A hobby-drone brand needs a first-person-view quadcopter for pilots who fly outdoors by live video, in dry weather. They want an open aircraft that climbs hard, gives a steady picture in the hover and can be repaired after a crash. The brand sells spare motors, boards, cameras and antennas, so these must fit the usual hobby patterns. The battery and its straps are sold separately. The pilot carries the aircraft in a case with its propellers on.

The brand has it made under contract by a shop that works metal, moulds plastics and builds electronics. The shop can't cut carbon-fibre sheet. Hand soldering should be confined to the power leads.

| Need | Target or limit |
|---|---|
| Yearly volume | 50,000 |
| Propellers | 10 × 5 inch, 5 mm bore, M5 thread |
| Floor space, propellers at any angle | 650 × 600 mm at most |
| Mass without battery | 1,000 g |
| Battery | six cells, 22.2 V, 45 A at most, 0.61 kg with straps, XT60 plug |
| Lift at the battery's limit | at least 2.5 times the flying weight |
| Structural loads | 45 N up at any one motor in a full burst; 22 N down from the battery |
| Camera tilt | level to 35° up, set by hand, held in flight |
| Motor seat | four M3 on a 19 mm circle |
| Control boards | M3 on a 30.5 mm square |
| Video transmitter | M2 on a 20 mm square |
| Camera | 19 mm wide, M2 side threads |
| Video antenna | SMA |
| Crash repair | damaged structure at one corner changed with hand tools, without soldering |
| Factory cost aim | 220 dollars without battery |

The designer's answer:

**What the frame must resist**

One motor pulling 45 N at the end of a long lever is the worst structural case. The hover matters as much, because the rotors then shake the frame at a steady rate. I expect 1.15 kg empty and 1.76 kg with the battery, so each rotor carries 4.3 N in the hover. I estimate 13.4 N a propeller at 8,400 rpm, which puts the hover at 8,400 × √(4.3/13.4) = 4,760 rpm, or 79 Hz. The arms shouldn't resonate there.

**Four discs round a body**

Ten-inch discs are 254 mm across. Motors 268 mm apart fore and aft leave 14 mm between discs. A square layout would leave the same 14 mm strip down the middle, and the blades would strike the camera housing. I set the motors 328 mm apart across, which gives a strip of 74 mm. The camera mount is 45 mm wide over its screw heads and fits in it. The discs span 582 by 522 mm.

**Separate arms between two plates**

A one-piece frame would save joints, but a bent corner would scrap it all. It also needs a blank of about 370 by 300 by 8 mm, or 2.5 kg of plate. Four separate arm blanks take about a third of that. So four identical arms are clamped between a middle and a bottom plate, each by two M3 screws. Turned over, the same arm serves the other diagonal.

Carbon sheet would be lighter, but the shop can't cut it, and buying 450,000 cut pieces a year works against the cost aim. Glass-filled nylon, at 6 GPa, would need an arm 15 mm deep to match the stiffness below. It would weigh 45 g over the free length, against 35 g in aluminium.

The arm is 7075-T6, 13 wide and 7 thick, with 170 mm free. Solid, it gives 3 × 71,700 × 372 / 170³ = 16.3 N/mm. Three slots, 26 by 6, save 35 g on the aircraft and bring this to an estimated 13.8 N/mm. At 45 N the tip rises 3.3 mm. The inner slot is the weakest section: 45 × 104 / 57 = 82 MPa, against a yield near 500. With 148 g of motor and propeller the arm bends at about 49 Hz, less with its own mass, so the hover lies well above it.

**Braces for the sideways swing**

Sideways, I estimate 75 Hz for an unbraced arm, which is almost the hover speed. Making the arms 5 mm wider would add 67 g. Two braces add about 40 g with their screws and nuts. Each joins the front and rear arm of one side, so they can't close or spread. Against both arms swinging the same way it helps only by its own bending.

**Plates from dies, arms from a router**

At this volume a press stroke beats minutes of routing, and the cost aim settles it: plates and braces are stamped. The dies ask for punches and webs of 0.8 times the thickness, so nothing in the 3 mm pieces is narrower than 2.4. They are 6061-T6, soft enough for pressed steel broaching nuts. The arms, at 7 mm, are routed. All are tumbled, which breaks the edges under the leads, then anodised.

No screw hole is countersunk. At 0.6 N m an M3 screw pulls about 1 kN. Under a nut's flange that is 1,000 / 10.2 = 98 MPa, against a yield of 240.

The top plate is 2 mm thick and carries the battery on a rubber pad between standoffs 73 mm apart. At 22 N it sees 231 N mm / 19 mm³ = 12 MPa.

**Direct drive**

Each propeller needs an estimated 0.2 N m at 8,400 rpm. A motor of 900 rpm/V gives 0.0106 N m per ampere, so 0.35 N m at its lasting 33 A. A gearbox would only add mass. Four propellers take 4 × 0.2 × 880 = 704 W at the shafts; the battery gives 999 W, and the rest covers losses.

We buy the wound stators, magnets and bearings, and turn the base, shaft, bell cap and steel ring. Two 6 × 12 × 4 bearings carry the shaft. Lift pulls a washer and O-ring up against the lower one, which sits against a shoulder in the base. The propeller nut clamps with about 2 kN: friction at the seat alone, at 4.5 mm radius, holds 0.2 × 2,000 × 0.0045 = 1.8 N m when new, twice the 0.9 N m peak. The locking nut's own drag takes part of that clamp and the nylon hub creeps, so the grip left after heat and damp has to be measured; if it falls short, the hub needs a metal bush. Diagonal partners turn the same way, so the torques balance.

**Aiming the camera**

The camera sits in a moulded ASA shell between two nylon cheeks. Two M2 screws clamp cheek, shell and camera through wave washers. At 100 N a side the bosses hold 2 × 0.2 × 100 × 2.7 = 108 N mm. A 30 g unit, 10 mm off balance at 3.1 g, asks 9. A peg in an arc slot stops the tilt at 0 and 40°.

**Boards, leads and aerials**

The speed controller lies below the flight controller, both on soft grommets. The frame conducts, so the lower board's underside stands 4.2 mm above the anodised deck. Motor leads run taped on top of the arms. Keyed plugs serve the camera, receiver and transmitter; the 9 V transmitter lead has a wider plug, so it can't be swapped with a 5 V one. The control aerials are tied under the rear arms. The video antenna stands at the tail in a flexible TPU holder.

**Building and mending**

Four root screws stand up through the bottom plate as pilots for the arms and middle plate. Standoffs spin onto them and the clamp screws follow. Then come braces, motors, tape, feet, boards, transmitter, antenna holder and nose. The top plate arrives with its receiver already wired. Propellers go on last, after the test.

To change an arm, the pilot cuts its tape and ties and takes out eight screws: two at the root, two at the brace and four under the motor. The motor moves over with its leads still soldered.

**Check against the brief**

- Volume: not yet shown. Stamping, moulding and turning suit 50,000 a year, but 200,000 arms must be routed, and their machine hours have to be worked out against the shop's capacity.
- Propellers: met, 254 mm across and 127 mm pitch on a 5 mm shaft with M5 thread.
- Floor space: met, 582 by 522 mm against 650 by 600.
- Mass: missed. I estimate 1,150 g, still to be weighed. The aluminium frame is the cause, and hovering takes (1.76/1.61)^1.5 = 1.14 times the power. More slots would soften the arms. I see no cheap cure, so I ask the brand: is the extra 150 g acceptable, plus what wider braces will add, or should we price arms and plates bought in carbon?
- Battery: plug and voltage met, with an XT60 and 40 V transistors. How warm the plug runs at a lasting 45 A is to be tested. Firmware has to hold the 45 A limit; it isn't part of the model, so this too must be proved on the aircraft. There is no main fuse or switch; pulling the plug isolates the aircraft.
- Lift: to be tested; estimated 53.6 / 17.3 = 3.1 times the weight.
- 45 N at one motor: to be tested. The arm holds. I estimate 95 MPa in the plates with one diagonal pulling. Blades 3.7 mm thick near the root would carry nearly 100 MPa there, 15 of it from their own centrifugal pull, and hardly less at mid-span; moist nylon breaks at about 110. A thrown blade can injure, so from the root to mid-span the blades are 1.3 times as thick, 4.8 mm near the root: 85 / 1.3² + 15 = 65 MPa. At the battery's limit, 13.4 N, that falls to 65 × 13.4 / 45 = 19 MPa. The thickening adds 12 g to the aircraft and may cost some thrust. Moist blades must still pass repeated bursts and an overspeed run before release. How far the O-ring gives is also open.
- 22 N from the battery: met, 12 MPa in the top plate against a yield of 240.
- Camera tilt: range met, 0 to 40°; its hold is to be tested.
- Fits for motor, boards, transmitter, camera and antenna: met, with four M3 on a 19 mm circle, M3 on a 30.5 mm square, M2 on a 20 mm square, a 19 mm camera on M2 side threads, and SMA.
- Steady picture: missed as drawn. Rotors pass the arms' bending mode on the way up, and by my estimate the shared sideways swing lies near the hover: 75 Hz, plus the little the braces add, against 79. The braces must be wider to lift it clear; their width has to be worked out, with the arms' twist under the motors counted in, and proved in the hover. They will weigh more.
- Hand soldering: met, only the motor, battery and capacitor leads.
- Repair: met, as above. Taking the top plate right off also means cutting ties.
- Cost: not costed; pieces and labour have to be priced against the 220 dollars before release. Stamped plates, one arm for four corners and one cheek for both sides serve it.

In a hard landing the feet give, and the belly's screw heads, 2 mm above the floor, touch next. They shield the aerial ties at 3.1 mm. The motors are open, so this is no aircraft for rain.

I haven't yet put the wider braces into the model that follows. They hold up its release for the picture, as the blades' runs do for safety.

design.py (build123d, millimetres) builds the pieces and their assembly, and ends with product, the parts list, where each made piece names the folder of its shop programs. Its other words: bodies: what moves as one, the first standing still; joins: how the copies of a body hold; joints: a tree, each at 0 in the pose drawn; holds_by: the pair that keeps a setting, or hand, or load; stops: copies that meet at the end of a range; cables: drawn only; order: each copy with the way it comes from, and how far; show: about six seconds of the product at work; in_place: wound, tied or threaded where it sits; yearly: how many are made in a year; spec: the ratings, loads, sizes and flows of such a product; drives: what moves each axis; tools: tool points with their payload; balances: it walks, flies, swims or balances. Part 1 of 2:

FILE: design.py
"""Ten-inch FPV quadcopter with a braced plate frame, unarmed and without its battery. The nose points to -y."""
import functools
import math

from build123d import *


# ---- Frame
# The arms are aluminium 7075-T6, the plates and braces 6061-T6, which takes the broaching nuts; all are tumbled and anodised black.
MOTOR_X, MOTOR_Y, ARM_ANGLE = 164, 134, 34
ARM_W, ARM_T, FOOT_H, TOP_T, BAY = 13, 7, 8, 2, 35
PLATE_T = 3  # middle plate, bottom plate and braces
Z_ARM = FOOT_H
Z_SEAT = Z_ARM + ARM_T
Z_UNDER = Z_ARM - PLATE_T
Z_DECK = Z_SEAT + PLATE_T
Z_ROOF = Z_DECK + BAY
Z_TOP = Z_ROOF + TOP_T
M3_CLEAR, M2_CLEAR, LEAD_IN = 3.2, 2.2, 0.3
# The frame's M3 screws are set to 0.6 N m, 1 kN. Their holes have square edges, and the lead-in is on the screw's tip and the nut's shank.
PUNCH_W = 2.4  # the plates' narrowest punch: M2 holes to ISO 273 medium, and the slots for the cheeks' tabs
NUT_HOLE, NUT_D, NUT_H, NUT_SHANK = 4.2, 5.6, 1.5, 1.5  # broaching nut M3, 4.4 from an edge at least
POST_D, POST_THREAD, POST_DRILLED = 6, 9, 11  # knurled standoff M3
NOSE_POST, MID_POST, TAIL_POST = (16, -87), (10, 36.5), (10, 102)
CLAMP_SCREW = (20, 34)  # second screw through each arm root
ARM_ROOT = [(19, 44, 12), (12, 42.5, 8), (0.1, 42.5, 1), (0.1, 22, 1), (15, 22, 3), (29, 35, 12)]
ARM_LOBE = [(105, 86.5, 8), (130, 86.5, 4), (130, 103.2, 3)]
ARM_TIP = [(-17, 6.5, 8), (-7, 14, 5), (0, 10, 3), (7, 13.5, 4), (12, 9.5, 4), (19, 8, 6)]
ARM_POINT = (27.5, 0, 4)
ARM_WINDOW = [(13.5, -5.5, 1.6), (22, 0, 1.6), (13.5, 5.5, 1.6)]
ARM_SLOTS, ARM_SLOT_AT, ARM_SLOT_PITCH, ARM_SLOT_L, ARM_SLOT_W = 3, -64, 30, 26, 6  # they lighten the arm under its leads and leave the root solid
SHAFT_HOLE = 10
BRACE_SCREWS = [(-60, -9.5), (-53, -9.5)]  # along and across the arm, from its motor
BRACE_END = [(123.3, 38, 60), (131.5, 100, 3), (127, 104, 3), (114.5, 96, 3), (115.3, 38, 0)]
BRACE_SLOT, BRACE_SLOT_W = [(123.3, 71), (125.3, 87)], 3.6  # set in from the edge, so that its web can be blanked
EARS = [(20.2, 23, 10), (26.5, 32, 4), (22.5, 43, 4)]  # where the plates clamp an arm
MIDDLE_NOSE = [(21, -98, 4), (21, -80, 6), (16, -72, 10), (16, -50, 8)]
MIDDLE_TAIL = [(14.5, 50, 8), (14.5, 108, 5)]
MIDDLE_WINDOWS = [(-63, 36, 18), (0, 40, 20), (74, 24, 10)]  # y, length, width
BOTTOM_WINDOW = (40, 20)
TOP_NOTCH = (0, -86, 9)
TOP_SIDE = [(9, -99, 3), (21, -96, 7), (21, -82, 5), (15.5, -76, 6), (15.5, -34, 60), (14.3, 0, 100), (16.5, 38, 40),
            (12.5, 77, 30), (15.5, 93, 12), (13.8, 109, 8), (5, 114, 1.5), (5, 97, 4.5)]
TOP_OVALS = [(-57, 18, 9), (69, 14, 9)]  # y, length, width
TOP_WINDOW = [(-8, 58, 2), (-8, 49, 6), (0, 43, 7), (8, 49, 6), (8, 58, 2)]
TOP_HOLE_Y, TOP_HOLE_D = 89, 3.2
PAD_W, PAD_L, PAD_T, PAD_R, PAD_Y = 25, 62, 2, 1.5, 0
FOOT_FROM, FOOT_TO, FOOT_W, FOOT_WALL, FOOT_DRAFT = -31, -10.5, 11, 2.2, 6
FOOT_FLANGE_T, FOOT_FLANGE_FROM, FOOT_RELIEF = 2, -19, 0.5
FOOT_SLEEVE_D, FOOT_SLEEVE_GRIP = 6, 0.2  # steel sleeves carry the screws' load through the soft flange
FOOT_COLLAR_D, FOOT_COLLAR_T, FOOT_EAR_D = 7.5, 0.5, 10.5  # each sleeve's collar lies flush in an ear of the flange and keeps the foot on
DRAFT = 0.7

# ---- Motor, size 3115; heights from the top of the arm
MOTOR_PCD = 19  # four M3, the standard seat of this motor size
BASE_T, BASE_LEG_R, BASE_SCALLOP = 3.5, 3.2, 9.1
TUBE_D, SEAT_D, TUBE_BORE = 14, 15.5, 10.8
BEARING_BORE, BEARING_D, BEARING_W, INNER_RING_D, BALL_D, LOWER_BEARING = 6, 12, 4, 7.8, 1.6, 2  # MR126ZZ
BEARING_SEAT, JOURNAL = BEARING_D - 0.015, BEARING_BORE - 0.01  # N7; the shaft slides in its bearings, g6
STATOR_D, STATOR_H, STATOR_Z, SLOTS = 31, 15, 8, 12
YOKE_D, TOOTH_W, SHOE_T, SLOT_GAP, COIL_HEAD = 18, 2.8, 1, 2, 2.5
STATOR_TOP = STATOR_Z + STATOR_H
UPPER_BEARING = STATOR_TOP - BEARING_W
POLES, MAGNET_ARC, AIR_GAP, GLUE = 14, 19, 0.25, 0.02
BELL_D, BELL_Z, RING_TOP, RIM_TOP, CAP_TOP = 37, 5, 26, 29, 30.5
BELL_BORE = 34  # the ring's wall carries the flux from magnet to magnet
CAP_HUB_D, CAP_WEB_Z, SPIGOT_D, SPIGOT_BORE = 13, 26.5, BELL_BORE - 2 * GLUE, 32.3
VENTS, VENT_FROM, VENT_TO, SPOKE_W, VENT_R = 12, 8.5, 16, 1.6, 1.1
COLLAR_D, COLLAR_H, PRESS = 7.5, 1, 0.03
CAP_Z = STATOR_TOP + COLLAR_H
FINGER_Z, NOTCH_ARC = STATOR_TOP - 1.5, MAGNET_ARC + 0.3  # fingers on the cap's spigot space the magnets
PUTTY_T, PUTTY_H, PUTTY_ARC = 1, 2, 25  # each bell is balanced to G6.3 with a dab at its light side
O_RING_GAP, WASHER_D, WASHER_T = 0.85, 9, 0.8  # the O-ring's cord of 1 is squeezed to this gap
SHAFT_Z, SHAFT_STEP, SHAFT_TOP, PROP_SHAFT = LOWER_BEARING - O_RING_GAP, 30, 48.5, 5
RELIEF_Z, RELIEF_W, RELIEF_D, SHAFT_THREAD, SHAFT_DRILLED = 36.5, 2, 3.8, 5.5, 7.5
LEAD_D, LEAD_PITCH, LEAD_OUT, LEAD_Z = 2.3, 2.4, -14, 2.2  # 18 AWG silicone
CHAMFER = 0.3

# ---- Propeller, 10 x 5 inch, three blades
PROP_R, PROP_PITCH, BLADES, ROOT_ANGLE = 127, 127, 3, 25
CAMBER, CAMBER_AT, BLADE_LAND = 0.055, 0.45, 0.3  # the mean line's rise and its place, as shares of the chord; the trailing edge's thickness
AEROFOIL = {0.5: 1.4845, 1: -0.63, 2: -1.758, 3: 1.4215, 4: -0.518}  # NACA four-digit thickness form: power of the chord's share, factor
HUB_D, HUB_H, HUB_BORE, HUB_EDGE = 18, 9, 5.03, 0.6
HUB_POCKET_AT, HUB_POCKET_D, HUB_POCKET_H = 5.8, 3, 6.5  # cored from below
# radius, trailing edge, leading edge, height of the leading edge, thickness
BLADE = [(6, -5, 5, 5.9, 5.2), (13, -6.5, 6.5, 7.6, 4.8), (22, -8, 8.3, 9.3, 4.2), (33, -9.4, 9.3, 10.1, 3.5), (46, -9.3, 10, 10.2, 3.0),
         (65, -7.8, 10.2, 9.4, 2.5), (85, -6.2, 9.2, 8.3, 1.9), (103, -4.8, 7, 7.4, 1.4), (116, -3.9, 4.5, 6.9, 1.0), (123, -3.4, 2.8, 6.6, 0.9),
         (PROP_R, -2.6, 0.5, 6.3, 0.8)]
# side in x, side in y, angle of a blade, hand (1: anticlockwise from above)
ROTORS = {"front left": (1, -1, 89, 1),
          "front right": (-1, -1, 87, -1),  # clockwise like its diagonal partner, which flight needs
          "rear right": (-1, 1, 30, 1),
          "rear left": (1, 1, 30, -1)}

# ---- Camera; its own z is the line of sight, its origin on the pivot
PIVOT_Y, PIVOT_Z, TILT, TILT_MOST = -125, Z_DECK + BAY / 2, 10, 40
SHELL_WALL, FACE_T, INSIDE_R = 1.5, 2.5, 0.7
SHELL = [(-20, 22, 30, 6), (-5, 26.6, 34.4, 6.8), (14.5, 27, 35, 7)]  # z, width, height, corner
SEAM_Z, FACE_Z, SIGHT_D, SIGHT_CONE_D = SHELL[-1][0], 22, 16.4, 21
BEZEL_SCREW_Y, BEZEL_SCREW_Z, BEZEL_PILOT, BEZEL_CLEAR = 9.5, 11.3, 1.75, 2.4
LIP_H, LIP_T, LIP_PLAY, LUG_X, LUG_W, LUG_Z = 2, 1.2, 0.15, 7, 4.4, 8.2
CAMERA_W, CAMERA_BACK, CAMERA_FRONT, LENS_D, LENS_Z = 19, -7, 8, 16, 20  # 19 mm micro camera with M2 side threads
RIB_W, RIB_TOP, RIB_DRAFT, RIB_PLAY, SHELL_SLOT = 4.5, 3.5, 0.55, 0.03, (8, 5)
CRADLE_X, CRADLE_T, CRADLE_LEDGE, CRADLE_TOP = 5, 1.1, 2.5, 6  # four ribs key the camera in pitch, and it sits on their ledges
CHEEK_T, CHEEK_FACE, CHEEK_SLEEVE, CHEEK_NOSE, CHEEK_NOSE_H = 4, 4.5, POST_D + 4, 10, 25  # its outer face lies that far from the standoff's axis
CHEEK_BOSS, CHEEK_BOSS_ROOT, CHEEK_GRIP = 8, 11, 13.37
STOP_AT, STOP_D, STOP_TIP, STOP_PLAY = 6.8, 2.4, 12, 0.15  # a peg in an arc of the shell ends the tilt
STOP_PAD, STOP_PAD_W, CHEEK_BORE = 13.8, 4.4, POST_D + 0.2  # the pad carries the peg up to the shell
CRUSH, CRUSH_R = 0.08, 0.6  # three ribs in the cheek's bore are crushed on the standoff
WAVE_T = 0.5  # each pivot screw clamps cheek, shell and camera together through a wave washer, which locks it
TAB_X, TAB_L, TAB_W, TAB_H, TAB_PLAY = 10.5, 5, 2, 1.8, 0.3

# ---- Electronics
STACK = 30.5  # standard M3 pattern of the boards
BOARD_T, BOARD_HOLE, GROMMET_D, GROMMET_LIP = 1.6, 4, 6.4, 2.7
GROMMET_H = BOARD_T + 2 * GROMMET_LIP
Z_STACK = Z_DECK + NUT_H
Z_ESC = Z_STACK + GROMMET_LIP
Z_FC = Z_ESC + GROMMET_H
ESC_W, ESC_FRONT, ESC_BACK, FC_W, BOARD_R = 44, -26, 31, 40, 3
PHASE_X, PHASE_YS, BATTERY_PAD, CAPACITOR_PAD = 19.8, (2.9, 8.7, 22), (7, 27.6), (2, 25)
ESC_SOCKET, FC_SOCKET = (0, ESC_FRONT + 3.2), (0, 3.2 - FC_W / 2)  # JST SH, eight ways
TOP_SOCKETS = {"camera": (16.5, -4.5, 90), "receiver": (16.5, 4.5, 90), "transmitter": (0, 16.5, 0)}  # JST SH
DEVICE_WAYS, VTX_WAYS = 4, 5  # the 9 V lead has wider plugs, so that it can't change places with a 5 V lead
SOCKET_H, SOCKET_DEEP, SOCKET_MOUTH, PLUG_IN, PLUG_OUT, PLUG_GRIP = 2.9, 4.25, 2.6, 3, 2, 0.04  # JST SH
CAPACITOR_D, CAPACITOR_L, CAPACITOR_Y, CAPACITOR_PITCH, CAPACITOR_LEG, TAIL_D = 12.5, 20, 38.5, 5, 1.5, 1.5  # on two soft tails
VTX_Y, VTX_W, VTX_HOLES, VTX_H = 74, 28, 20, 12  # standard 20 mm M2 pattern
RX_Y, RX_W, RX_L, RX_H, RX_TAPE = 61, 18, 30, 5, 1
COAX_JACK, COAX_D, COAX_JACK_H, COAX_PLUG_H, COAX_PLUG_L = (5, 10), 2, 1.2, 2, 3.5  # U.FL, under the receiver
JACK_W, JACK_STUB_D, JACK_STUB_L, JACK_STUB_Z, WEB_T, WEB_H = 8, 3.6, 9, -4.5, 2.5, 9  # two webs carry a square pocket that keys the jack
HOLDER_H, HOLDER_T, HOLDER_SLEEVE, JACK_Y, SMA_D, SMA_PITCH = 22, 3, POST_D + 4, 120, 6.35, 0.706  # SMA, 1/4-36 UNS
Z_HOLDER = Z_DECK + HOLDER_H
SMA_NUT_H, STEM_D, STEM_UP, STEM_BEND, STEM_LEAN, STEM_L = 2, 3.8, 28, 30, 15, 108
RADOME_D, RADOME_H, RADOME_NECK_D, RADOME_NECK_H = 25, 7, 12, 10
AERIAL_SHOULDER = (6.2, 17)  # width at the body, reach
AERIAL_AT, AERIAL_L, AERIAL_D, AERIAL_BODY = -137, 150, 1.6, (18, 7, 3.6)  # its ties stay 1.1 above the belly's screw heads, which take a hard landing
TAPE_T, LONG_TAPE, SHORT_TAPE = 0.3, (-153, -80), (-39, -21)
TIE_W, TIE_T, TIE_HEAD, AERIAL_TIES, ROOT_TIE, ROOT_LIFT, DECK_TIE_Y = 2.5, 1, 4.2, (-141.5, -132.5), -157, 1.1, 60
XT60_AT, XT60_LEAN, XT60_W, XT60_T, XT60_H, SHEATH_H, XT60_PITCH = (-4, 103, 80), -6, 15.6, 8, 16, 9.5, 7.2  # Amass XT60H
XT60_GRIP, XT60_TONGUE = (9, 12, 0.3), (4.5, 1, 1)  # width, height and depth of the sunk grip and of the tongue that keys the sheath, on each face
BATTERY_LEAD_D = 4.2  # 12 AWG silicone
WIRE_D, WIRE_PITCH, AERIAL_LEAD_D = 0.8, 1, 1.1
WIRE_Z, WIRE_LOW = Z_ROOF - 11.5, Z_ROOF - 15  # the wires cross the stack this low, and leave the battery's straps a way 9 high under the pad
POST_TIE_Z = Z_ROOF - 8.5  # a tie holds the receiver's wires on the standoff behind the pad
RELIEF_Y, RELIEF_LEAD_Z = 46, 32.4  # a tie holds the battery leads and the capacitor down on the middle plate

UP = (Align.CENTER, Align.CENTER, Align.MIN)
DOWN = (Align.CENTER, Align.CENTER, Align.MAX)
SIDES = (1, -1)


def pair(x, y):
    return [(x, y), (-x, y)]


def four(x, y):
    return [(sx * x, sy * y) for sx, sy, *_ in ROTORS.values()]


def polar(r, degrees):
    return r * math.cos(math.radians(degrees)), r * math.sin(math.radians(degrees))


def on_arm(x, y, *rest):
    """A point of the frame, along and across the rear left arm from its motor."""
    p = Vector(x - MOTOR_X, y - MOTOR_Y).rotate(Axis.Z, -ARM_ANGLE)
    return (p.X, p.Y, *rest)


def on_frame(along, across):
    """A point of the rear left arm, in the frame."""
    p = Vector(along, across).rotate(Axis.Z, ARM_ANGLE)
    return p.X + MOTOR_X, p.Y + MOTOR_Y


def flip_x(corners):
    return [(-x, y, r) for x, y, r in reversed(corners)]


def flip_y(corners):
    return [(x, -y, r) for x, y, r in reversed(corners)]


def rounded(corners):
    """A polygon through (x, y, corner radius)."""
    with BuildSketch() as shape:
        Polygon(*[c[:2] for c in corners], align=None)
        for x, y, r in corners:
            if r:
                fillet(shape.vertices().sort_by_distance((x, y, 0))[0], r)
    return shape.sketch


def turned(profile):
    """The half section (radius, z) of a round piece."""
    with BuildSketch(Plane.XZ) as half:
        Polygon(*profile, align=None)
    return half.sketch


MOTOR_HOLES = [polar(MOTOR_PCD / 2, 45 + 90 * k) for k in range(4)]
OUTER_POSTS = pair(*NOSE_POST) + pair(*TAIL_POST)
POSTS = four(*MID_POST) + OUTER_POSTS
STACK_HOLES = four(STACK / 2, STACK / 2)
VTX_SCREWS = [(x, y + VTX_Y) for x, y in four(VTX_HOLES / 2, VTX_HOLES / 2)]
BRACE_HOLES = [(x, side * y) for side in SIDES for x, y in (on_frame(*p) for p in BRACE_SCREWS)]


# ---- Frame
def drill(d, top, points):
    """Through holes with square edges: heads, nuts, standoffs and sleeves bear on both faces."""
    with BuildPart() as holes:
        with Locations(*points):
            Cylinder(d / 2, top, align=UP)
    return holes.part


def make_arm():
    edge = lambda x, y, r: (on_arm(x, y)[0], math.copysign(ARM_W / 2, on_arm(x, y)[1]), r)
    root = [edge(*ARM_ROOT[0]), *(on_arm(*c) for c in ARM_ROOT[1:-1]), edge(*ARM_ROOT[-1])]
    lobe = [edge(*ARM_LOBE[0]), on_arm(*ARM_LOBE[1]), edge(*ARM_LOBE[2])]
    with BuildPart() as arm:
        extrude(rounded(root + lobe + flip_y(ARM_TIP)[::-1] + [ARM_POINT] + ARM_TIP[::-1]), ARM_T)
        extrude(rounded(ARM_WINDOW), ARM_T, mode=Mode.SUBTRACT)
        with BuildSketch():
            with Locations((ARM_SLOT_AT, 0)):
                with GridLocations(ARM_SLOT_PITCH, 0, ARM_SLOTS, 1):
                    SlotOverall(ARM_SLOT_L, ARM_SLOT_W)
        extrude(amount=ARM_T, mode=Mode.SUBTRACT)
        add(drill(M3_CLEAR, ARM_T, [*MOTOR_HOLES, *BRACE_SCREWS, on_arm(*MID_POST), on_arm(*CLAMP_SCREW)]), mode=Mode.SUBTRACT)
        Hole(SHAFT_HOLE / 2)
    return arm.part


def make_brace():
    with BuildPart() as brace:
        extrude(rounded(BRACE_END + flip_y(BRACE_END)), PLATE_T)
        with BuildSketch():
            (x0, y0), (x1, y1) = BRACE_SLOT
            for side in SIDES:
                SlotCenterPoint(((x0 + x1) / 2, side * (y0 + y1) / 2), (x1, side * y1), BRACE_SLOT_W)
        extrude(amount=PLATE_T, mode=Mode.SUBTRACT)
        add(drill(NUT_HOLE, PLATE_T, BRACE_HOLES), mode=Mode.SUBTRACT)
    return brace.part


def make_bottom_plate():
    side = flip_y(EARS) + EARS
    with BuildPart() as plate:
        extrude(rounded(side + flip_x(side)), PLATE_T)
        with BuildSketch():
            SlotOverall(*BOTTOM_WINDOW, rotation=90)
        extrude(amount=PLATE_T, mode=Mode.SUBTRACT)
        add(drill(M3_CLEAR, PLATE_T, four(*MID_POST) + four(*CLAMP_SCREW)), mode=Mode.SUBTRACT)
        add(drill(NUT_HOLE, PLATE_T, STACK_HOLES), mode=Mode.SUBTRACT)  # a key reaches the stack screws through these
    return plate.part


def openings(ovals):
    """Ovals on the centre line, and the two slots for the cheeks' tabs."""
    with BuildSketch() as cut:
        for y, length, width in ovals:
            with Locations((0, y)):
                SlotOverall(length, width, rotation=90)
        with Locations(*pair(TAB_X, NOSE_POST[1])):
            SlotOverall(TAB_L + TAB_PLAY, PUNCH_W, rotation=90)
    return cut.sketch


def make_middle_plate():
    side = MIDDLE_NOSE + flip_y(EARS) + EARS + MIDDLE_TAIL
    with BuildPart() as plate:
        extrude(rounded(side + flip_x(side)), PLATE_T)
        extrude(openings(MIDDLE_WINDOWS), PLATE_T, mode=Mode.SUBTRACT)
        add(drill(M3_CLEAR, PLATE_T, POSTS + pair((CAPACITOR_D + TIE_T) / 2, RELIEF_Y)), mode=Mode.SUBTRACT)
        add(drill(NUT_HOLE, PLATE_T, STACK_HOLES + four(*CLAMP_SCREW)), mode=Mode.SUBTRACT)
        add(drill(PUNCH_W, PLATE_T, VTX_SCREWS), mode=Mode.SUBTRACT)
    return plate.part


def make_top_plate():
    with BuildPart() as plate:
        extrude(rounded([TOP_NOTCH, *TOP_SIDE, *flip_x(TOP_SIDE)]), TOP_T)
        extrude(openings(TOP_OVALS), TOP_T, mode=Mode.SUBTRACT)
        extrude(rounded(TOP_WINDOW), TOP_T, mode=Mode.SUBTRACT)
        add(drill(M3_CLEAR, TOP_T, POSTS), mode=Mode.SUBTRACT)
        add(drill(TOP_HOLE_D, TOP_T, [(0, TOP_HOLE_Y)]), mode=Mode.SUBTRACT)
    return plate.part


def make_standoff():
    """Its knurl, by which it is held while its screws are driven, is not drawn."""
    with BuildPart() as post:
        Cylinder(POST_D / 2, BAY, align=UP)
        chamfer(post.edges().filter_by(GeomType.CIRCLE), CHAMFER)
        for end in (Plane.XY, Plane((0, 0, BAY), z_dir=(0, 0, -1))):
            with Locations(end):
                Cylinder(1.5, POST_THREAD, align=UP, mode=Mode.SUBTRACT)  # M3
                Cylinder(1.25, POST_DRILLED, align=UP, mode=Mode.SUBTRACT)
    return post.part


def make_battery_pad():
    with BuildPart() as pad:
        with BuildSketch():
            RectangleRounded(PAD_W, PAD_L, PAD_R)
        extrude(amount=PAD_T)
    return pad.part


def make_foot():
    x, y = MOTOR_HOLES[1]
    middle, length = (FOOT_FROM + FOOT_TO) / 2, FOOT_TO - FOOT_FROM
    ear = FOOT_EAR_D / 2
    flange = [(FOOT_FLANGE_FROM, -4, 1), (x - ear / 2, -y - ear, ear - 1), (x + ear, -y - ear, ear)]
    with BuildPart() as foot:
        with BuildSketch(Plane.XY.offset(FOOT_H - FOOT_RELIEF)):  # the relief clears the arm's tape
            with Locations((middle, 0)):
                RectangleRounded(length, FOOT_W, 3)
        extrude(amount=FOOT_RELIEF - FOOT_H, taper=FOOT_DRAFT)
        fillet(foot.edges().group_by(Axis.Z)[0], 1)
        extrude(Pos(0, 0, FOOT_H) * rounded(flange + flip_y(flange)), -FOOT_FLANGE_T)
        with BuildSketch(Plane.XY.offset(FOOT_H)):
            with Locations((middle, 0)):
                RectangleRounded(length - 2 * FOOT_WALL, FOOT_W - 2 * FOOT_WALL, 1.5)
        extrude(amount=FOOT_WALL - FOOT_H, taper=FOOT_DRAFT, mode=Mode.SUBTRACT)
        with Locations(*MOTOR_HOLES[1:3]):
            Hole((FOOT_SLEEVE_D - FOOT_SLEEVE_GRIP) / 2)
            Cylinder(FOOT_COLLAR_D / 2 + 0.1, FOOT_H - FOOT_FLANGE_T + FOOT_COLLAR_T, align=UP, mode=Mode.SUBTRACT)
        Hole(SHAFT_HOLE / 2)
    return foot.part


def make_foot_sleeve():
    """The screw's head bears on its collar, at z = 0, and its other end on the arm."""
    with BuildPart() as sleeve:
        Cylinder(FOOT_SLEEVE_D / 2, FOOT_FLANGE_T, align=DOWN)
        chamfer(sleeve.edges().filter_by(GeomType.CIRCLE).sort_by(Axis.Z)[0], 0.2)
        Cylinder(FOOT_COLLAR_D / 2, FOOT_COLLAR_T, align=DOWN)
        Hole(M3_CLEAR / 2)
    return sleeve.part


def make_antenna_holder():
    x, jack, r = TAIL_POST[0], JACK_Y - TAIL_POST[1], HOLDER_SLEEVE / 2
    shelf = [(4, 8, 2), (x - r + 1, 0, 0), (x + r - 0.5, 0, 0), (7.5, jack + 7.5, 3)]
    under, cage = Plane.XY.offset(HOLDER_H - HOLDER_T), JACK_W / 2 + WEB_T
    widen = HOLDER_H * math.tan(math.radians(DRAFT))
    with BuildPart() as holder:
        extrude(Pos(0, 0, HOLDER_H) * rounded(shelf + flip_x(shelf)), -HOLDER_T)
        with BuildSketch(under):
            with Locations((0, jack + (cage - JACK_STUB_L) / 2)):
                RectangleRounded(2 * cage, cage + JACK_STUB_L, WEB_T)
        extrude(amount=-WEB_H, taper=DRAFT)
        for side in SIDES:
            web = Vector(side * (cage - 2), jack - 6) - Vector(side * x, 0)
            with BuildSketch(under):
                with Locations(Vector(side * x, 0) + web / 2):
                    Rectangle(web.length, WEB_T, rotation=math.degrees(math.atan2(web.Y, web.X)))
            extrude(amount=-WEB_H, taper=DRAFT)
        for width, length, middle in ((JACK_W, JACK_W, jack), (JACK_STUB_D, JACK_STUB_L + 1, jack - (JACK_STUB_L + 1) / 2)):
            with BuildSketch(under):
                with Locations((0, middle)):
                    Rectangle(width, length)
            extrude(amount=-WEB_H, taper=-DRAFT, mode=Mode.SUBTRACT)
        with Locations(*pair(x, 0)):
            Cone(r - widen, r, HOLDER_H, align=UP)
            Cone(POST_D / 2 - 0.15 + widen, POST_D / 2 - 0.15, HOLDER_H, align=UP, mode=Mode.SUBTRACT)  # grips the standoff at its top
        with Locations((0, jack)):
            Hole(SMA_D / 2 + 0.1)
    return holder.part


# ---- Camera mount
def make_cheek():
    """Stands on a nose standoff; turned over, it serves the other side."""
    r, half, pivot, tab = CHEEK_FACE, BAY / 2, PIVOT_Y - NOSE_POST[1], TAB_X - NOSE_POST[0]
    nose, widen = pivot - CHEEK_NOSE, half * math.tan(math.radians(DRAFT))
    side = [(CHEEK_SLEEVE / 2 + 1, half, 0), (-8, half, 10), (nose, CHEEK_NOSE_H / 2, 3)]
    with BuildPart() as cheek:
        with BuildSketch():
            with Locations((r - CHEEK_T, nose - 1)):
                Rectangle(CHEEK_T, 1 - nose, align=Align.MIN)
            Circle(CHEEK_SLEEVE / 2)
            with Locations((tab + 0.5, 0)):
                RectangleRounded(TAB_W + 2, TAB_L + 1, 1.5)
        extrude(amount=half, taper=DRAFT)
        extrude(Plane.YZ * rounded(side + [(nose - widen, 0, 0)] + flip_y(side)), 2 * r, both=True, mode=Mode.INTERSECT)
        with BuildSketch(Plane.XY.offset(half)):
            with Locations((tab, 0)):
                SlotOverall(TAB_L, TAB_W, rotation=90)
        extrude(amount=TAB_H)
        chamfer(cheek.edges().group_by(Axis.Z)[-1], LEAD_IN)
        Cone(CHEEK_BORE / 2, CHEEK_BORE / 2 + widen, half, align=UP, mode=Mode.SUBTRACT)
        with PolarLocations(POST_D / 2 - CRUSH + CRUSH_R, 3):
            Cylinder(CRUSH_R, half - 2, align=UP)
            with Locations((0, 0, half - 2)):
                Cone(CRUSH_R, 0.1, 1.5, align=UP)
        mirror(about=Plane.XY)
        with BuildSketch(Plane.YZ.offset(CHEEK_GRIP - NOSE_POST[0])):
            with Locations((pivot, 0)):
                Circle(CHEEK_BOSS / 2)
        extrude(amount=r + NOSE_POST[0] - CHEEK_GRIP)
        with Locations(Plane((CHEEK_GRIP - NOSE_POST[0], pivot, 0), z_dir=(1, 0, 0))):  # the boss flares into the wall
            with Locations((0, 0, 0.5)):
                Cone(CHEEK_BOSS / 2, CHEEK_BOSS_ROOT / 2, r - CHEEK_T + NOSE_POST[0] - CHEEK_GRIP, align=UP)
        with BuildSketch(Plane.YZ.offset(STOP_PAD - NOSE_POST[0])):
            SlotCenterPoint((pivot - STOP_AT / 2, 0), (pivot - STOP_AT, 0), STOP_PAD_W)
        extrude(amount=r - 1 + NOSE_POST[0] - STOP_PAD)
        with BuildSketch(Plane.YZ.offset(STOP_TIP - NOSE_POST[0])):
            with Locations((pivot - STOP_AT, 0)):
                Circle(STOP_D / 2)
        extrude(amount=r - 1 + NOSE_POST[0] - STOP_TIP)
        with Locations(Plane.YZ):
            with Locations((pivot, 0)):
                Hole(M2_CLEAR / 2)
    return cheek.part


def shell_section(z, width, height, corner, inset=0):
    with BuildSketch(Plane.XY.offset(z)) as section:
        RectangleRounded(width - 2 * inset, height - 2 * inset, corner - inset)
    return section.sketch


def shell_room():
    back, width, height, corner = SHELL[0]
    with BuildPart() as room:
        loft([shell_section(*row, SHELL_WALL) for row in [(back + SHELL_WALL, width + 0.5, height + 0.5, corner), *SHELL[1:]]], ruled=True)
        fillet(room.edges().group_by(Axis.Z)[0], INSIDE_R)
    return room.part


def tilt_slot():
    short = math.degrees(STOP_PLAY / STOP_AT)
    with BuildSketch(Plane.YZ) as slot:
        SlotArc(Edge.make_circle(STOP_AT, start_angle=90 + short, end_angle=90 + TILT_MOST - short), STOP_D + 2 * STOP_PLAY)
    return slot.sketch


def cradle_rib():
    """Runs from the shell's floor along its upper wall: a ledge behind the camera, a flank beside it, and a lead-in."""
    floor, flank, lean = SHELL[0][0] + 1, CAMERA_W / 2 + RIB_PLAY, math.tan(math.radians(RIB_DRAFT))
    wall = lambda z: min(SHELL[1][2], SHELL[0][2] + (SHELL[1][2] - SHELL[0][2]) * (z - SHELL[0][0]) / (SHELL[1][0] - SHELL[0][0])) / 2 - SHELL_WALL / 3
    ledge = [(floor, flank - CRADLE_LEDGE - (CAMERA_BACK - floor) * lean), (CAMERA_BACK, flank - CRADLE_LEDGE)]
    guide = [(CAMERA_BACK, flank), (CRADLE_TOP - 2, flank + (CRADLE_TOP - 2 - CAMERA_BACK) * lean), (CRADLE_TOP, flank + 1.2)]
    with BuildPart() as rib:
        for rows in (ledge, guide):
            for z, inner in rows:
                with BuildSketch(Plane.XY.offset(z)):
                    with Locations((0, (inner + wall(z)) / 2)):
                        Rectangle(CRADLE_T - 2 * z * lean, wall(z) - inner)
            loft(ruled=True)
    return rib.part


def make_camera_shell():
    back = SHELL[0][0]
    with BuildPart() as shell:
        loft([shell_section(*row) for row in SHELL], ruled=True)
        fillet(shell.edges().group_by(Axis.Z)[0], 1.5)
        add(shell_room(), mode=Mode.SUBTRACT)
        for side in SIDES:  # two ribs bear on the camera's sides
            for z, outer in ((back + 1, SHELL[0][1] / 2 - 0.3), (SHELL[1][0], SHELL[1][1] / 2 - 0.8), (RIB_TOP, SHELL[1][1] / 2 - 0.8)):
                lean = z * math.tan(math.radians(RIB_DRAFT))
                inner = CAMERA_W / 2 + RIB_PLAY + lean
                with BuildSketch(Plane.XY.offset(z)):
                    with Locations((side * (inner + outer) / 2, 0)):
                        Rectangle(outer - inner, RIB_W - 2 * lean)
            loft(ruled=True)
        with Locations(*[Location((x, 0, 0), (0, 0, turn)) for x in (CRADLE_X, -CRADLE_X) for turn in (0, 180)]):
            add(cradle_rib())
        with BuildSketch(Plane.XY.offset(back)):
            SlotOverall(*SHELL_SLOT)
        extrude(amount=SHELL_WALL, mode=Mode.SUBTRACT)
        extrude(tilt_slot(), SHELL[-1][1], both=True, mode=Mode.SUBTRACT)
        with Locations(Plane.YZ):
            Hole(M2_CLEAR / 2)
            with Locations(*pair(BEZEL_SCREW_Y, BEZEL_SCREW_Z)):
                Hole(BEZEL_CLEAR / 2)
    return shell.part


def make_camera_bezel():
    rim, lip, floor = SHELL[-1][1:], SHELL_WALL + LIP_PLAY, FACE_Z - FACE_T
    with BuildPart() as bezel:
        extrude(shell_section(SEAM_Z, *rim), FACE_Z - SEAM_Z, taper=2)
        fillet(bezel.edges().group_by(Axis.Z)[-1], 1)
        chamfer(bezel.edges().group_by(Axis.Z)[0], 0.5)
        extrude(shell_section(SEAM_Z, *rim, lip), -LIP_H, taper=DRAFT)
        with BuildPart(mode=Mode.SUBTRACT) as room:
            extrude(shell_section(SEAM_Z - LIP_H, *rim, lip + LIP_T), floor - SEAM_Z + LIP_H, taper=1)
            fillet(room.edges().group_by(Axis.Z)[-1], INSIDE_R)
        with BuildSketch(Plane.XY.offset(floor)):  # a lug for each screw
            with Locations(*four((LUG_X + rim[0] / 2 - lip) / 2, BEZEL_SCREW_Y)):
                RectangleRounded(rim[0] / 2 - lip - LUG_X, LUG_W, INSIDE_R)
        extrude(amount=LUG_Z - floor, taper=DRAFT)
        revolve(turned([(0, floor), (SIGHT_D / 2, floor), (SIGHT_D / 2, FACE_Z - 1.7), (SIGHT_CONE_D / 2, FACE_Z), (0, FACE_Z)]), mode=Mode.SUBTRACT)
        with Locations(Plane.YZ):
            with Locations(*pair(BEZEL_SCREW_Y, BEZEL_SCREW_Z)):
                Hole(BEZEL_PILOT / 2)
    return bezel.part


CAMERA_PORT = Location((0, 0, CAMERA_BACK), (180, 0, 0))


def make_camera():
    with BuildPart() as camera:
        with BuildSketch(Plane.XY.offset(CAMERA_BACK)):
            RectangleRounded(CAMERA_W, CAMERA_W, 2)
        extrude(amount=CAMERA_FRONT - CAMERA_BACK)
        revolve(turned([(0, CAMERA_FRONT), (6, CAMERA_FRONT), (6, LENS_Z - 6), (LENS_D / 2, LENS_Z - 5), (LENS_D / 2, LENS_Z), (0, LENS_Z)]))
        for side in SIDES:
            with Locations(Plane((side * CAMERA_W / 2, 0, 0), z_dir=(side, 0, 0))):
                Hole(1, 4)  # M2
        add(CAMERA_PORT * socket_room(DEVICE_WAYS), mode=Mode.SUBTRACT)
    return camera.part


def make_lens():
    r = LENS_D / 2 - 0.3
    with BuildPart() as lens:
        with BuildSketch(Plane.XZ):
            with BuildLine():
                Polyline((0, 1.4), (0, 0), (r, 0), (r, 0.3))
                TangentArc((0, 1.4), (r, 0.3), tangent=(1, 0))
            make_face()
        revolve()
    return lens.part


# ---- Motor
def base_outline():
    """Four legs round the screws, with scallops between; the leads leave through one."""
    x = MOTOR_HOLES[0][0]
    leg = [(BASE_SCALLOP, x - BASE_LEG_R - 0.2, 1.6), (x + BASE_LEG_R + 2.2, x + 0.4, 2.9), (x + 0.4, x + BASE_LEG_R + 2.2, 2.9), (x - BASE_LEG_R - 0.2, BASE_SCALLOP, 1.6)]
    return rounded([(*polar(math.hypot(a, b), math.degrees(math.atan2(b, a)) + 90 * k), r) for k in range(4) for a, b, r in leg])


def base_profile():
    seat, c = BEARING_SEAT / 2, 0.2
    return [(seat + c, 0), (SEAT_D / 2, 0), (SEAT_D / 2, STATOR_Z), (TUBE_D / 2, STATOR_Z), (TUBE_D / 2, STATOR_TOP - CHAMFER), (TUBE_D / 2 - CHAMFER, STATOR_TOP),
            (seat + c, STATOR_TOP), (seat, STATOR_TOP - c), (seat, UPPER_BEARING), (TUBE_BORE / 2, UPPER_BEARING), (TUBE_BORE / 2, LOWER_BEARING + BEARING_W),
            (seat, LOWER_BEARING + BEARING_W), (seat, c)]


def make_motor_base():
    with BuildPart() as base:
        extrude(base_outline(), BASE_T)
        Hole(SEAT_D / 2 - 0.5)
        revolve(turned(base_profile()))
        with Locations(*MOTOR_HOLES):
            Hole(1.5)  # M3
    return base.part


def make_stator_core():
    with BuildPart() as core:
        with BuildSketch(Plane.XY.offset(STATOR_Z)):
            Circle(STATOR_D / 2)
            Circle(STATOR_D / 2 - SHOE_T, mode=Mode.SUBTRACT)
            with PolarLocations(STATOR_D / 2, SLOTS, 180 / SLOTS):
                Rectangle(4 * SHOE_T, SLOT_GAP, mode=Mode.SUBTRACT)
            with PolarLocations((YOKE_D + STATOR_D) / 4 - SHOE_T, SLOTS):
                Rectangle((STATOR_D - YOKE_D) / 2 + SHOE_T, TOOTH_W)
            Circle(YOKE_D / 2)
            Circle(TUBE_D / 2 + GLUE, mode=Mode.SUBTRACT)
        extrude(amount=STATOR_H)
    return core.part


def make_winding():
    """Twelve coils, the ring that links them, and the tail where the three leads join."""
    inner, outer, low = YOKE_D / 2 + 0.2, STATOR_D / 2 - SHOE_T - 0.5, STATOR_Z - COIL_HEAD
    with BuildPart() as coil:
        for r in (inner, outer):
            with BuildSketch(Plane.YZ.offset(r)):
                with Locations((0, STATOR_Z + STATOR_H / 2)):
                    RectangleRounded(2 * r * math.tan(math.pi / SLOTS) - 0.3, STATOR_H + 2 * COIL_HEAD, 2)
        loft()
        with Locations((outer / 2, 0, STATOR_Z)):
            Box(2 * outer, TOOTH_W, STATOR_H, align=UP, mode=Mode.SUBTRACT)
    with BuildPart() as winding:
        with PolarLocations(0, SLOTS):
            add(coil.part)
        revolve(turned([(inner + 1.5, low - 0.6), (outer - 1.5, low - 0.6), (outer - 1.5, low + 0.6), (inner + 1.5, low + 0.6)]))
        with Locations((LEAD_OUT + 1.2, 0, LEAD_Z - LEAD_D / 2)):
            Box(2.4, 3 * LEAD_PITCH, low + 0.4 - LEAD_Z + LEAD_D / 2, align=UP)
    return winding.part


def ball_track(d):
    with BuildPart() as track:
        with Locations((0, 0, BEARING_W / 2)):
            Torus((BEARING_BORE + BEARING_D) / 4 - 0.1, d / 2)
    return track.part


def make_bearing_inner():
    with BuildPart() as ring:
        Cylinder(INNER_RING_D / 2, BEARING_W, align=UP)
        Hole(BEARING_BORE / 2)
        add(ball_track(BALL_D + 0.06), mode=Mode.SUBTRACT)
    return ring.part


def make_bearing_outer():
    """With its balls and shields."""
    bore, shield, r, w = INNER_RING_D / 2 + 0.03, BEARING_D / 2 - 0.9, BEARING_D / 2, BEARING_W
    with BuildPart() as ring:
        revolve(turned([(bore, 0.3), (shield, 0.3), (shield, 0), (r, 0), (r, w), (shield, w), (shield, w - 0.3), (bore, w - 0.3)]))
        add(ball_track(BALL_D))
    return ring.part


def make_shaft():
    r, seat, top, c = JOURNAL / 2, (BEARING_BORE + PRESS) / 2, PROP_SHAFT / 2, CHAMFER
    with BuildPart() as shaft:
        revolve(turned([(0, SHAFT_Z), (r - c, SHAFT_Z), (r, SHAFT_Z + c), (r, STATOR_TOP), (COLLAR_D / 2, STATOR_TOP), (COLLAR_D / 2, CAP_Z), (seat, CAP_Z),
                        (seat, SHAFT_STEP - c), (seat - c, SHAFT_STEP), (top, SHAFT_STEP), (top, RELIEF_Z), (RELIEF_D / 2, RELIEF_Z), (RELIEF_D / 2, RELIEF_Z + RELIEF_W),
                        (top, RELIEF_Z + RELIEF_W), (top, SHAFT_TOP - 0.5), (top - 0.5, SHAFT_TOP), (0, SHAFT_TOP)]))  # M5 above the relief
        with Locations((0, 0, SHAFT_Z)):
            Cylinder(1.5, SHAFT_THREAD, align=UP, mode=Mode.SUBTRACT)  # M3
            Cylinder(1.25, SHAFT_DRILLED, align=UP, mode=Mode.SUBTRACT)
    return shaft.part


def cap_profile():
    bore, spigot, hub, r, c = BEARING_BORE / 2, SPIGOT_D / 2, CAP_HUB_D / 2, BELL_D / 2, CHAMFER
    return [(bore + c, CAP_Z), (hub, CAP_Z), (hub, CAP_WEB_Z), (SPIGOT_BORE / 2, CAP_WEB_Z), (SPIGOT_BORE / 2, FINGER_Z), (spigot - c, FINGER_Z), (spigot, FINGER_Z + c),
            (spigot, RING_TOP), (r, RING_TOP), (r, RIM_TOP - 0.6), (r - 0.6, RIM_TOP), (VENT_TO + 0.5, RIM_TOP), (hub, CAP_TOP), (bore, CAP_TOP), (bore, CAP_Z + c)]


def vent_outline():
    width = lambda r: r * math.tan(math.pi / VENTS) - SPOKE_W / 2
    side = [(VENT_FROM, -width(VENT_FROM), VENT_R), (VENT_TO, -width(VENT_TO), VENT_R)]
    return rounded(side + flip_y(side))


def notch_corners():
    inside, outside, half = SPIGOT_BORE / 2 - 3, BELL_D / 2 + 1, NOTCH_ARC / 2
    return [polar(inside, -half), polar(outside, -half), polar(outside, half), polar(inside, half)]


def make_bell_cap():
    with BuildPart() as cap:
        revolve(turned(cap_profile()))
        for k in range(VENTS):
            extrude(Rot(0, 0, 360 * k / VENTS) * vent_outline(), CAP_TOP, mode=Mode.SUBTRACT)
        with BuildSketch():  # a notch for each magnet, whose floor sets its height
            with PolarLocations(0, POLES):
                Polygon(*notch_corners(), align=None)
        extrude(amount=STATOR_TOP, mode=Mode.SUBTRACT)
    return cap.part


def make_flux_ring():
    bore, r, c = BELL_BORE / 2, BELL_D / 2, 0.2
    with BuildPart() as ring:
        revolve(turned([(bore, BELL_Z), (r, BELL_Z), (r, RING_TOP - c), (r - c, RING_TOP), (bore + c, RING_TOP), (bore, RING_TOP - c)]))
    return ring.part


def make_magnet():
    inner, outer = STATOR_D / 2 + AIR_GAP, BELL_BORE / 2 - GLUE
    with BuildPart() as magnet:
        revolve(turned([(inner, STATOR_Z), (outer, STATOR_Z), (outer, STATOR_TOP), (inner, STATOR_TOP)]), revolution_arc=MAGNET_ARC)
    return magnet.part


def make_balancing_putty():
    r, z = BELL_BORE / 2, (BELL_Z + STATOR_Z - PUTTY_H) / 2
    with BuildPart() as dab:
        revolve(turned([(r - PUTTY_T, z + 0.4), (r, z), (r, z + PUTTY_H), (r - PUTTY_T, z + PUTTY_H - 0.4)]), revolution_arc=PUTTY_ARC)
    return dab.part


def make_shaft_washer():
    with BuildPart() as washer:
        Cylinder(WASHER_D / 2, WASHER_T, align=UP)
        Hole(M3_CLEAR / 2)
    return washer.part


def make_o_ring():
    with BuildPart() as ring:
        Torus(BEARING_BORE / 2 + 0.5, 0.5)
    return ring.part


# ---- Propeller
def mean_line(row, hand, share):
    """The point of a blade's arched mean line at that share of the way from the leading to the trailing edge."""
    r, trail, lead, top, _ = row
    slope = min(PROP_PITCH / (2 * math.pi * r), math.tan(math.radians(ROOT_ANGLE)))
    arch = 1 - ((share - CAMBER_AT) / (CAMBER_AT if share < CAMBER_AT else 1 - CAMBER_AT)) ** 2
    return Vector(r, hand * (lead - (lead - trail) * share), top + (lead - trail) * (CAMBER * arch - slope * share))


def blade_section(row, hand):
    """A cambered aerofoil with a round nose and a thin tail. Its thickness is laid off along the shaft, so the mould parts on the mean line."""
    def skin(step):
        share = step ** 2
        half = (row[4] - BLADE_LAND / 3) * sum(factor * share ** power for power, factor in AEROFOIL.items()) + BLADE_LAND / 2 * share
        return mean_line(row, hand, share) + Vector(0, 0, math.copysign(half, step))

    steps = [k / 7 for k in range(-7, 8)]  # from the tail along the underside, round the nose and back over the top
    points = [skin(step) for step in steps]
    return Face(Wire([Edge.make_spline(points, parameters=steps), Edge.make_line(points[-1], points[0])]))


@functools.cache
def propeller(hand):
    with BuildPart() as blade:
        loft([blade_section(row, hand) for row in BLADE])
    widen = HUB_H * math.tan(math.radians(DRAFT))
    with BuildPart() as prop:
        Cone(HUB_D / 2, HUB_D / 2 - widen, HUB_H, align=UP)
        fillet(prop.edges().filter_by(GeomType.CIRCLE).sort_by(Axis.Z)[-1], HUB_EDGE)
        with PolarLocations(0, BLADES):
            add(blade.part)
        Hole(HUB_BORE / 2)
        with PolarLocations(HUB_POCKET_AT, 2 * BLADES, 90 / BLADES):  # a spoke leads straight into each blade
            Cone(HUB_POCKET_D / 2, HUB_POCKET_D / 2 - widen, HUB_POCKET_H, align=UP, mode=Mode.SUBTRACT)
    return prop.part


def make_propeller_ccw():
    return propeller(1)


def make_propeller_cw():
    return propeller(-1)


def make_propeller_nut():
    """DIN 6926 M5."""
    with BuildPart() as nut:
        with BuildSketch():
            RegularPolygon(4, 6, major_radius=False)
        extrude(amount=5)
        revolve(turned([(0, 0), (5.9, 0), (5.9, 0.8), (3.9, 1.7), (3.9, 6.4), (3.3, 7.1), (0, 7.1)]))
        Hole(PROP_SHAFT / 2)
    return nut.part


# ---- Boards and what hangs on them
def board(width, front, back):
    with BuildPart() as plate:
        with BuildSketch():
            with Locations((0, (front + back) / 2)):
                RectangleRounded(width, back - front, BOARD_R)
        extrude(amount=BOARD_T)
        with Locations(*STACK_HOLES):
            Hole(BOARD_HOLE / 2)
    return plate.part


def make_speed_controller():
    return board(ESC_W, ESC_FRONT, ESC_BACK)


def make_flight_controller():
    return board(FC_W, -FC_W / 2, FC_W / 2)


def make_grommet():
    with BuildPart() as grommet:
        Cylinder(GROMMET_D / 2, GROMMET_H, align=UP)
        chamfer(grommet.edges().filter_by(GeomType.CIRCLE), 0.6)
        revolve(turned([(BOARD_HOLE / 2, GROMMET_LIP), (GROMMET_D, GROMMET_LIP), (GROMMET_D, GROMMET_LIP + BOARD_T), (BOARD_HOLE / 2, GROMMET_LIP + BOARD_T)]), mode=Mode.SUBTRACT)
        Hole(1.55)
    return grommet.part


def socket_room(ways):
    """JST SH, 1 mm pitch: its mouth at z = 0, looking up, with a key on one side."""
    with BuildPart() as room:
        Box(ways + 0.6, SOCKET_H - 1.2, PLUG_IN, align=DOWN)
        with Locations((0, SOCKET_H / 2 - 0.6)):
            Box(1, 0.6, PLUG_IN, align=DOWN)
    return room.part


def socket(ways):
    with BuildPart() as body:
        Box(ways + 2, SOCKET_H, SOCKET_DEEP, align=DOWN)
        add(socket_room(ways), mode=Mode.SUBTRACT)
    return body.part


def plug(ways):
    with BuildPart() as body:
        Box(ways + 1, SOCKET_H - 0.2, PLUG_OUT, align=UP)
        Box(ways + 0.6 + PLUG_GRIP, SOCKET_H - 1.2, PLUG_IN, align=DOWN)
        with Locations((0, SOCKET_H / 2 - 0.6)):
            Box(1, 0.6, PLUG_IN, align=DOWN)
    return body.part


def make_harness_socket():
    return socket(8)


def make_harness_plug():
    return plug(8)

def make_device_socket():
    return socket(DEVICE_WAYS)


def make_device_plug():
    return plug(DEVICE_WAYS)


def make_transmitter_socket():
    return socket(VTX_WAYS)


def make_transmitter_plug():
    return plug(VTX_WAYS)


def make_capacitor():
    with BuildPart() as can:
        Cylinder(CAPACITOR_D / 2, CAPACITOR_L, align=UP)
        fillet(can.edges().filter_by(GeomType.CIRCLE), 0.8)
        with Locations(*pair(CAPACITOR_PITCH / 2, 0)):
            Cylinder(0.45, CAPACITOR_LEG, align=DOWN)
    return can.part


VTX_PORT = Location((9.5, -VTX_W / 2, 6.5), (90, 0, 0))
RX_PORT = Location((0, -RX_L / 2, -RX_H / 2), (90, 0, 0))


def make_video_transmitter():
    """A shielded board on four tapped feet, under a finned heat sink."""
    feet = four(VTX_HOLES / 2, VTX_HOLES / 2)
    with BuildPart() as unit:
        with BuildSketch(Plane.XY.offset(3)):
            RectangleRounded(VTX_W, VTX_W, 2)
        extrude(amount=VTX_H - 3)
        with Locations((0, 0, VTX_H)):
            with GridLocations(3.4, 0, 7, 1):
                Box(2, VTX_W, 3.5, align=DOWN, mode=Mode.SUBTRACT)
        with Locations(*feet):
            Cylinder(2, 3, align=UP)
            Cylinder(1, 5, align=UP, mode=Mode.SUBTRACT)  # M2
        add(VTX_PORT * socket_room(VTX_WAYS), mode=Mode.SUBTRACT)
    return unit.part


def make_receiver():
    with BuildPart() as unit:
        Box(RX_W, RX_L, RX_H, align=DOWN)
        fillet(unit.edges().filter_by(Axis.Y), 1.5)
        add(RX_PORT * socket_room(DEVICE_WAYS), mode=Mode.SUBTRACT)
        with Locations(*[(x, y, -RX_H) for x, y in pair(*COAX_JACK)]):
            Cylinder(COAX_D / 2, COAX_JACK_H, align=DOWN)
    return unit.part


def make_aerial_plug():
    """U.FL, right-angled; its lead leaves along -y."""
    with BuildPart() as body:
        Cylinder(COAX_D / 2 + 0.4, COAX_PLUG_H, align=DOWN)
        with Locations(Plane((0, 0, -COAX_JACK_H), z_dir=(0, -1, 0))):
            Cylinder(0.7, COAX_PLUG_L, align=UP)
        Cylinder((COAX_D - PLUG_GRIP) / 2, COAX_JACK_H, align=DOWN, mode=Mode.SUBTRACT)
    return body.part


def make_receiver_tape():
    with BuildPart() as tape:
        Box(RX_W - 3, RX_L - 2, RX_TAPE, align=DOWN)
    return tape.part


def make_antenna_jack():
    """SMA bulkhead, right-angled; z = 0 is its shoulder."""
    with BuildPart() as jack:
        Box(JACK_W, JACK_W, JACK_W, align=DOWN)
        Cylinder(SMA_D / 2, HOLDER_T + SMA_NUT_H + 5, align=UP)
        with Locations(Plane((0, 0, JACK_STUB_Z), z_dir=(0, -1, 0))):
            Cylinder(JACK_STUB_D / 2, JACK_STUB_L, align=UP)
    return jack.part


def make_antenna_nut():
    with BuildPart() as nut:
        with BuildSketch():
            RegularPolygon(4, 6, major_radius=False)
        extrude(amount=SMA_NUT_H)
        Hole(SMA_D / 2)
    return nut.part


def make_video_antenna():
    """SMA plug, boot, a stiff coaxial stem that leans back, and the radome."""
    with BuildPart() as antenna:
        with BuildSketch():
            RegularPolygon(4, 6, major_radius=False)
        extrude(amount=7)
        revolve(turned([(0, 7), (3.5, 7), (3, STEM_UP - 3), (STEM_D / 2 + 0.3, STEM_UP - 1), (0, STEM_UP - 1)]))
        with BuildLine(Plane.YZ) as path:
            rise = Line((0, 7), (0, STEM_UP))
            JernArc(rise @ 1, rise % 1, STEM_BEND, -STEM_LEAN)
        with BuildSketch(Plane.XY.offset(7)):
            Circle(STEM_D / 2)
        sweep(path=path.wire())
        top, neck, r = STEM_L + RADOME_NECK_H, RADOME_NECK_D / 2, RADOME_D / 2
        lean = Plane(path.wire() @ 1, x_dir=(1, 0, 0), z_dir=path.wire() % 1)
        revolve(lean * turned([(0, 0), (STEM_D / 2, 0), (STEM_D / 2, STEM_L - 8), (2.6, STEM_L - 6), (2.6, STEM_L), (neck - 0.4, STEM_L), (neck, top), (r - 0.8, top),
                               (r, top + 0.8), (r, top + RADOME_H - 0.8), (r - 0.8, top + RADOME_H), (0, top + RADOME_H)]), Axis(lean.origin, lean.z_dir))
        Cylinder(SMA_D / 2, 4.5, align=UP, mode=Mode.SUBTRACT)
    return antenna.part


def make_control_aerial():
    """A T dipole: its body lies along x under the arm, its two whips along y."""
    length, width, height = AERIAL_BODY
    half, r = AERIAL_L / 2, AERIAL_D / 2
    whip = [(0, 0), (r, 0), (r, half - 16), (1.5, half - 14), (1.5, half - 0.8), (0.8, half), (0, half)]
    with BuildPart() as aerial:
        Box(length, width, height, align=DOWN)
        for side in SIDES:
            way = Plane((0, 0, -height / 2), x_dir=(1, 0, 0), z_dir=(0, side, 0))
            revolve(way * turned(whip), Axis(way.origin, way.z_dir))
            with BuildSketch(way.offset(width / 2)):  # the sleeve shrinks from the body down to the whip
                Ellipse(AERIAL_SHOULDER[0] / 2, height / 2 - 0.1)
            with BuildSketch(way.offset(AERIAL_SHOULDER[1])):
                Circle(r + 0.3)
            loft()
    return aerial.part


def xt60_section(shrink=0):
    """The chamfered end, toward -x, is minus; the square end is plus."""
    w, t = XT60_W / 2 - shrink, XT60_T / 2 - shrink
    side = [(-w, 2.6 - t, 0.5), (2.6 - w, -t, 0.5), (w, -t, 0.5)]
    return rounded(side + flip_y(side))


def xt60_patches(size, z):
    """A block of that width, height and depth in each broad face, centred at z."""
    width, height, depth = size
    with BuildPart() as patches:
        with Locations(*[(0.5, side * (XT60_T - depth) / 2, z) for side in SIDES]):
            Box(width, depth, height)
    return patches.part


def make_battery_plug():
    with BuildPart() as body:
        extrude(xt60_section(), XT60_H)
        add(xt60_patches(XT60_TONGUE, -XT60_TONGUE[1] / 2))
        add(xt60_patches(XT60_GRIP, XT60_H / 2), mode=Mode.SUBTRACT)
        extrude(Pos(0, 0, XT60_H) * xt60_section(0.8), -8, mode=Mode.SUBTRACT)
        with Locations(*[(x, y, XT60_H - 8) for x, y in pair(XT60_PITCH / 2, 0)]):
            Cylinder(1.75, 7, align=UP)
    return body.part


def make_plug_sheath():
    with BuildPart() as sheath:
        loft([xt60_section(), Pos(0, 0, -SHEATH_H + 3) * xt60_section(0.1), Pos(0, 0, -SHEATH_H) * xt60_section(1)], ruled=True)
        add(xt60_patches(XT60_TONGUE, -XT60_TONGUE[1] / 2), mode=Mode.SUBTRACT)
    return sheath.part


# ---- Tape and ties
def band(corners, thickness):
    """The section of a strip drawn tight round these corners."""
    with BuildSketch() as section:
        Polygon(*corners, align=None)
        offset(amount=thickness)
        Polygon(*corners, align=None, mode=Mode.SUBTRACT)
    return section.sketch


def round_arm(grow=0, lift=0, under=()):
    """Corners round an arm with its three leads on top; z = 0 is the arm's underside."""
    w, top = ARM_W / 2 + grow, ARM_T + LEAD_D + 0.15 + lift + grow
    side = [*under, (w, -grow), (w, ARM_T + grow), (1.4 * LEAD_PITCH + grow, top)]
    return side + [(-y, z) for y, z in reversed(side)]


def tape(start, end):
    with BuildPart() as wrap:
        extrude(Plane.YZ.offset(start) * band(round_arm(), TAPE_T), end - start)
    return wrap.part


def make_long_tape():
    return tape(*LONG_TAPE)


def make_short_tape():
    return tape(*SHORT_TAPE)


def tie(section, head):
    with BuildPart() as loop:
        with Locations((0, head[0] - TIE_HEAD / 2 + 0.2, head[1])):
            Box(TIE_HEAD, TIE_HEAD - 1, TIE_HEAD)
        fillet(loop.edges(), 0.8)
        extrude(Plane.YZ * section, TIE_W / 2, both=True)
    return loop.part


def make_aerial_tie():
    return tie(band(round_arm(TAPE_T, under=[(AERIAL_BODY[1] / 2, -TAPE_T - AERIAL_BODY[2])]), TIE_T), (-ARM_W / 2 - TAPE_T, ARM_T / 2))


def make_lead_tie():
    """Holds the motor's leads on the arm and the aerial's lead under it."""
    return tie(band(round_arm(lift=ROOT_LIFT, under=[(AERIAL_LEAD_D / 4, -AERIAL_LEAD_D)]), TIE_T), (-ARM_W / 2, ARM_T / 2))


def make_receiver_tie():
    """Holds the receiver under the top plate, and both aerials' leads under the receiver."""
    (x0, y0, _), (x1, y1, _) = TOP_SIDE[6:8]
    w = x0 + (x1 - x0) * (DECK_TIE_Y - TIE_HEAD / 2 - y0) / (y1 - y0)
    side = [(COAX_JACK[0] + AERIAL_LEAD_D / 4, -RX_TAPE - RX_H - AERIAL_LEAD_D), (RX_W / 2, -RX_TAPE - RX_H), (w, 0), (w, TOP_T)]
    return tie(band(side + [(-y, z) for y, z in reversed(side)], TIE_T), (-w, 0.5))


def make_post_tie():
    """Round a standoff along x, with the receiver's wires on its +z side."""
    bulge = WIRE_D + 0.2
    with BuildSketch() as section:
        with Locations((0, bulge / 2)):
            SlotCenterToCenter(bulge, POST_D + 2 * TIE_T, rotation=90)
            SlotCenterToCenter(bulge, POST_D, rotation=90, mode=Mode.SUBTRACT)
    return tie(section.sketch, (-POST_D / 2, 0))


def make_relief_tie():
    r, top = CAPACITOR_D / 2, RELIEF_LEAD_Z - Z_DECK + BATTERY_LEAD_D / 2 + 0.1
    side = [(r, -PLATE_T), (r, r + 2), (BATTERY_LEAD_D + 0.3, top - 1.2), (BATTERY_LEAD_D - 0.8, top)]
    return tie(band(side + [(-y, z) for y, z in reversed(side)], TIE_T), (-r - 0.3, r))


# ---- Standard fasteners
def button_screw(length):
    """ISO 7380, M3."""
    with BuildPart() as screw:
        with BuildSketch(Plane.XZ):
            with BuildLine():
                Polyline((1.3, 1.65), (0, 1.65), (0, -length), (1.15, -length), (1.5, 0.35 - length), (1.5, 0), (2.85, 0), (2.85, 0.25))
                RadiusArc((2.85, 0.25), (1.3, 1.65), -3)
            make_face()
        revolve()
        with BuildSketch(Plane.XY.offset(1.65)):
            RegularPolygon(1, 6, major_radius=False)
        extrude(amount=-1.1, mode=Mode.SUBTRACT)
    return screw.part


def cap_screw(d, length):
    """ISO 4762."""
    r, (head, key) = d / 2, {2: (3.8, 1.5), 3: (5.5, 2.5)}[d]
    with BuildPart() as screw:
        revolve(turned([(0, -length), (r - d / 8, -length), (r, d / 8 - length), (r, 0), (head / 2, 0), (head / 2, 0.9 * d), (head / 2 - 0.08 * d, d), (0, d)]))
        with BuildSketch(Plane.XY.offset(d)):
            RegularPolygon(key / 2, 6, major_radius=False)
        extrude(amount=-0.55 * d, mode=Mode.SUBTRACT)
    return screw.part


def make_bezel_screw():
    """Tapping screw 2.2 x 6.5."""
    with BuildPart() as screw:
        revolve(turned([(0, -6.5), (0.2, -6.5), (1.1, -4.75), (1.1, 0), (2.1, 0), (2.1, 1.05), (1.4, 1.8), (0, 1.8)]))
        with Locations((0, 0, 1.8)):
            Box(2.2, 0.5, 0.9, align=DOWN, mode=Mode.SUBTRACT)
            Box(0.5, 2.2, 0.9, align=DOWN, mode=Mode.SUBTRACT)
    return screw.part


def make_pivot_screw():
    """ISO 7045, M2 x 14."""
    length = 14
    with BuildPart() as screw:
        with BuildSketch(Plane.XZ):
            with BuildLine():
                Polyline((1.2, 1.6), (0, 1.6), (0, -length), (0.75, -length), (1, 0.25 - length), (1, 0), (2, 0), (2, 0.7))
                RadiusArc((2, 0.7), (1.2, 1.6), -1.2)
            make_face()
        revolve()
        with Locations((0, 0, 1.6)):
            Box(2, 0.5, 0.9, align=DOWN, mode=Mode.SUBTRACT)
            Box(0.5, 2, 0.9, align=DOWN, mode=Mode.SUBTRACT)
    return screw.part


def make_pivot_washer():
    """Wave washer DIN 137, M2."""
    with BuildPart() as washer:
        Cylinder(2.5, WAVE_T, align=UP)
        Hole(M2_CLEAR / 2)
    return washer.part
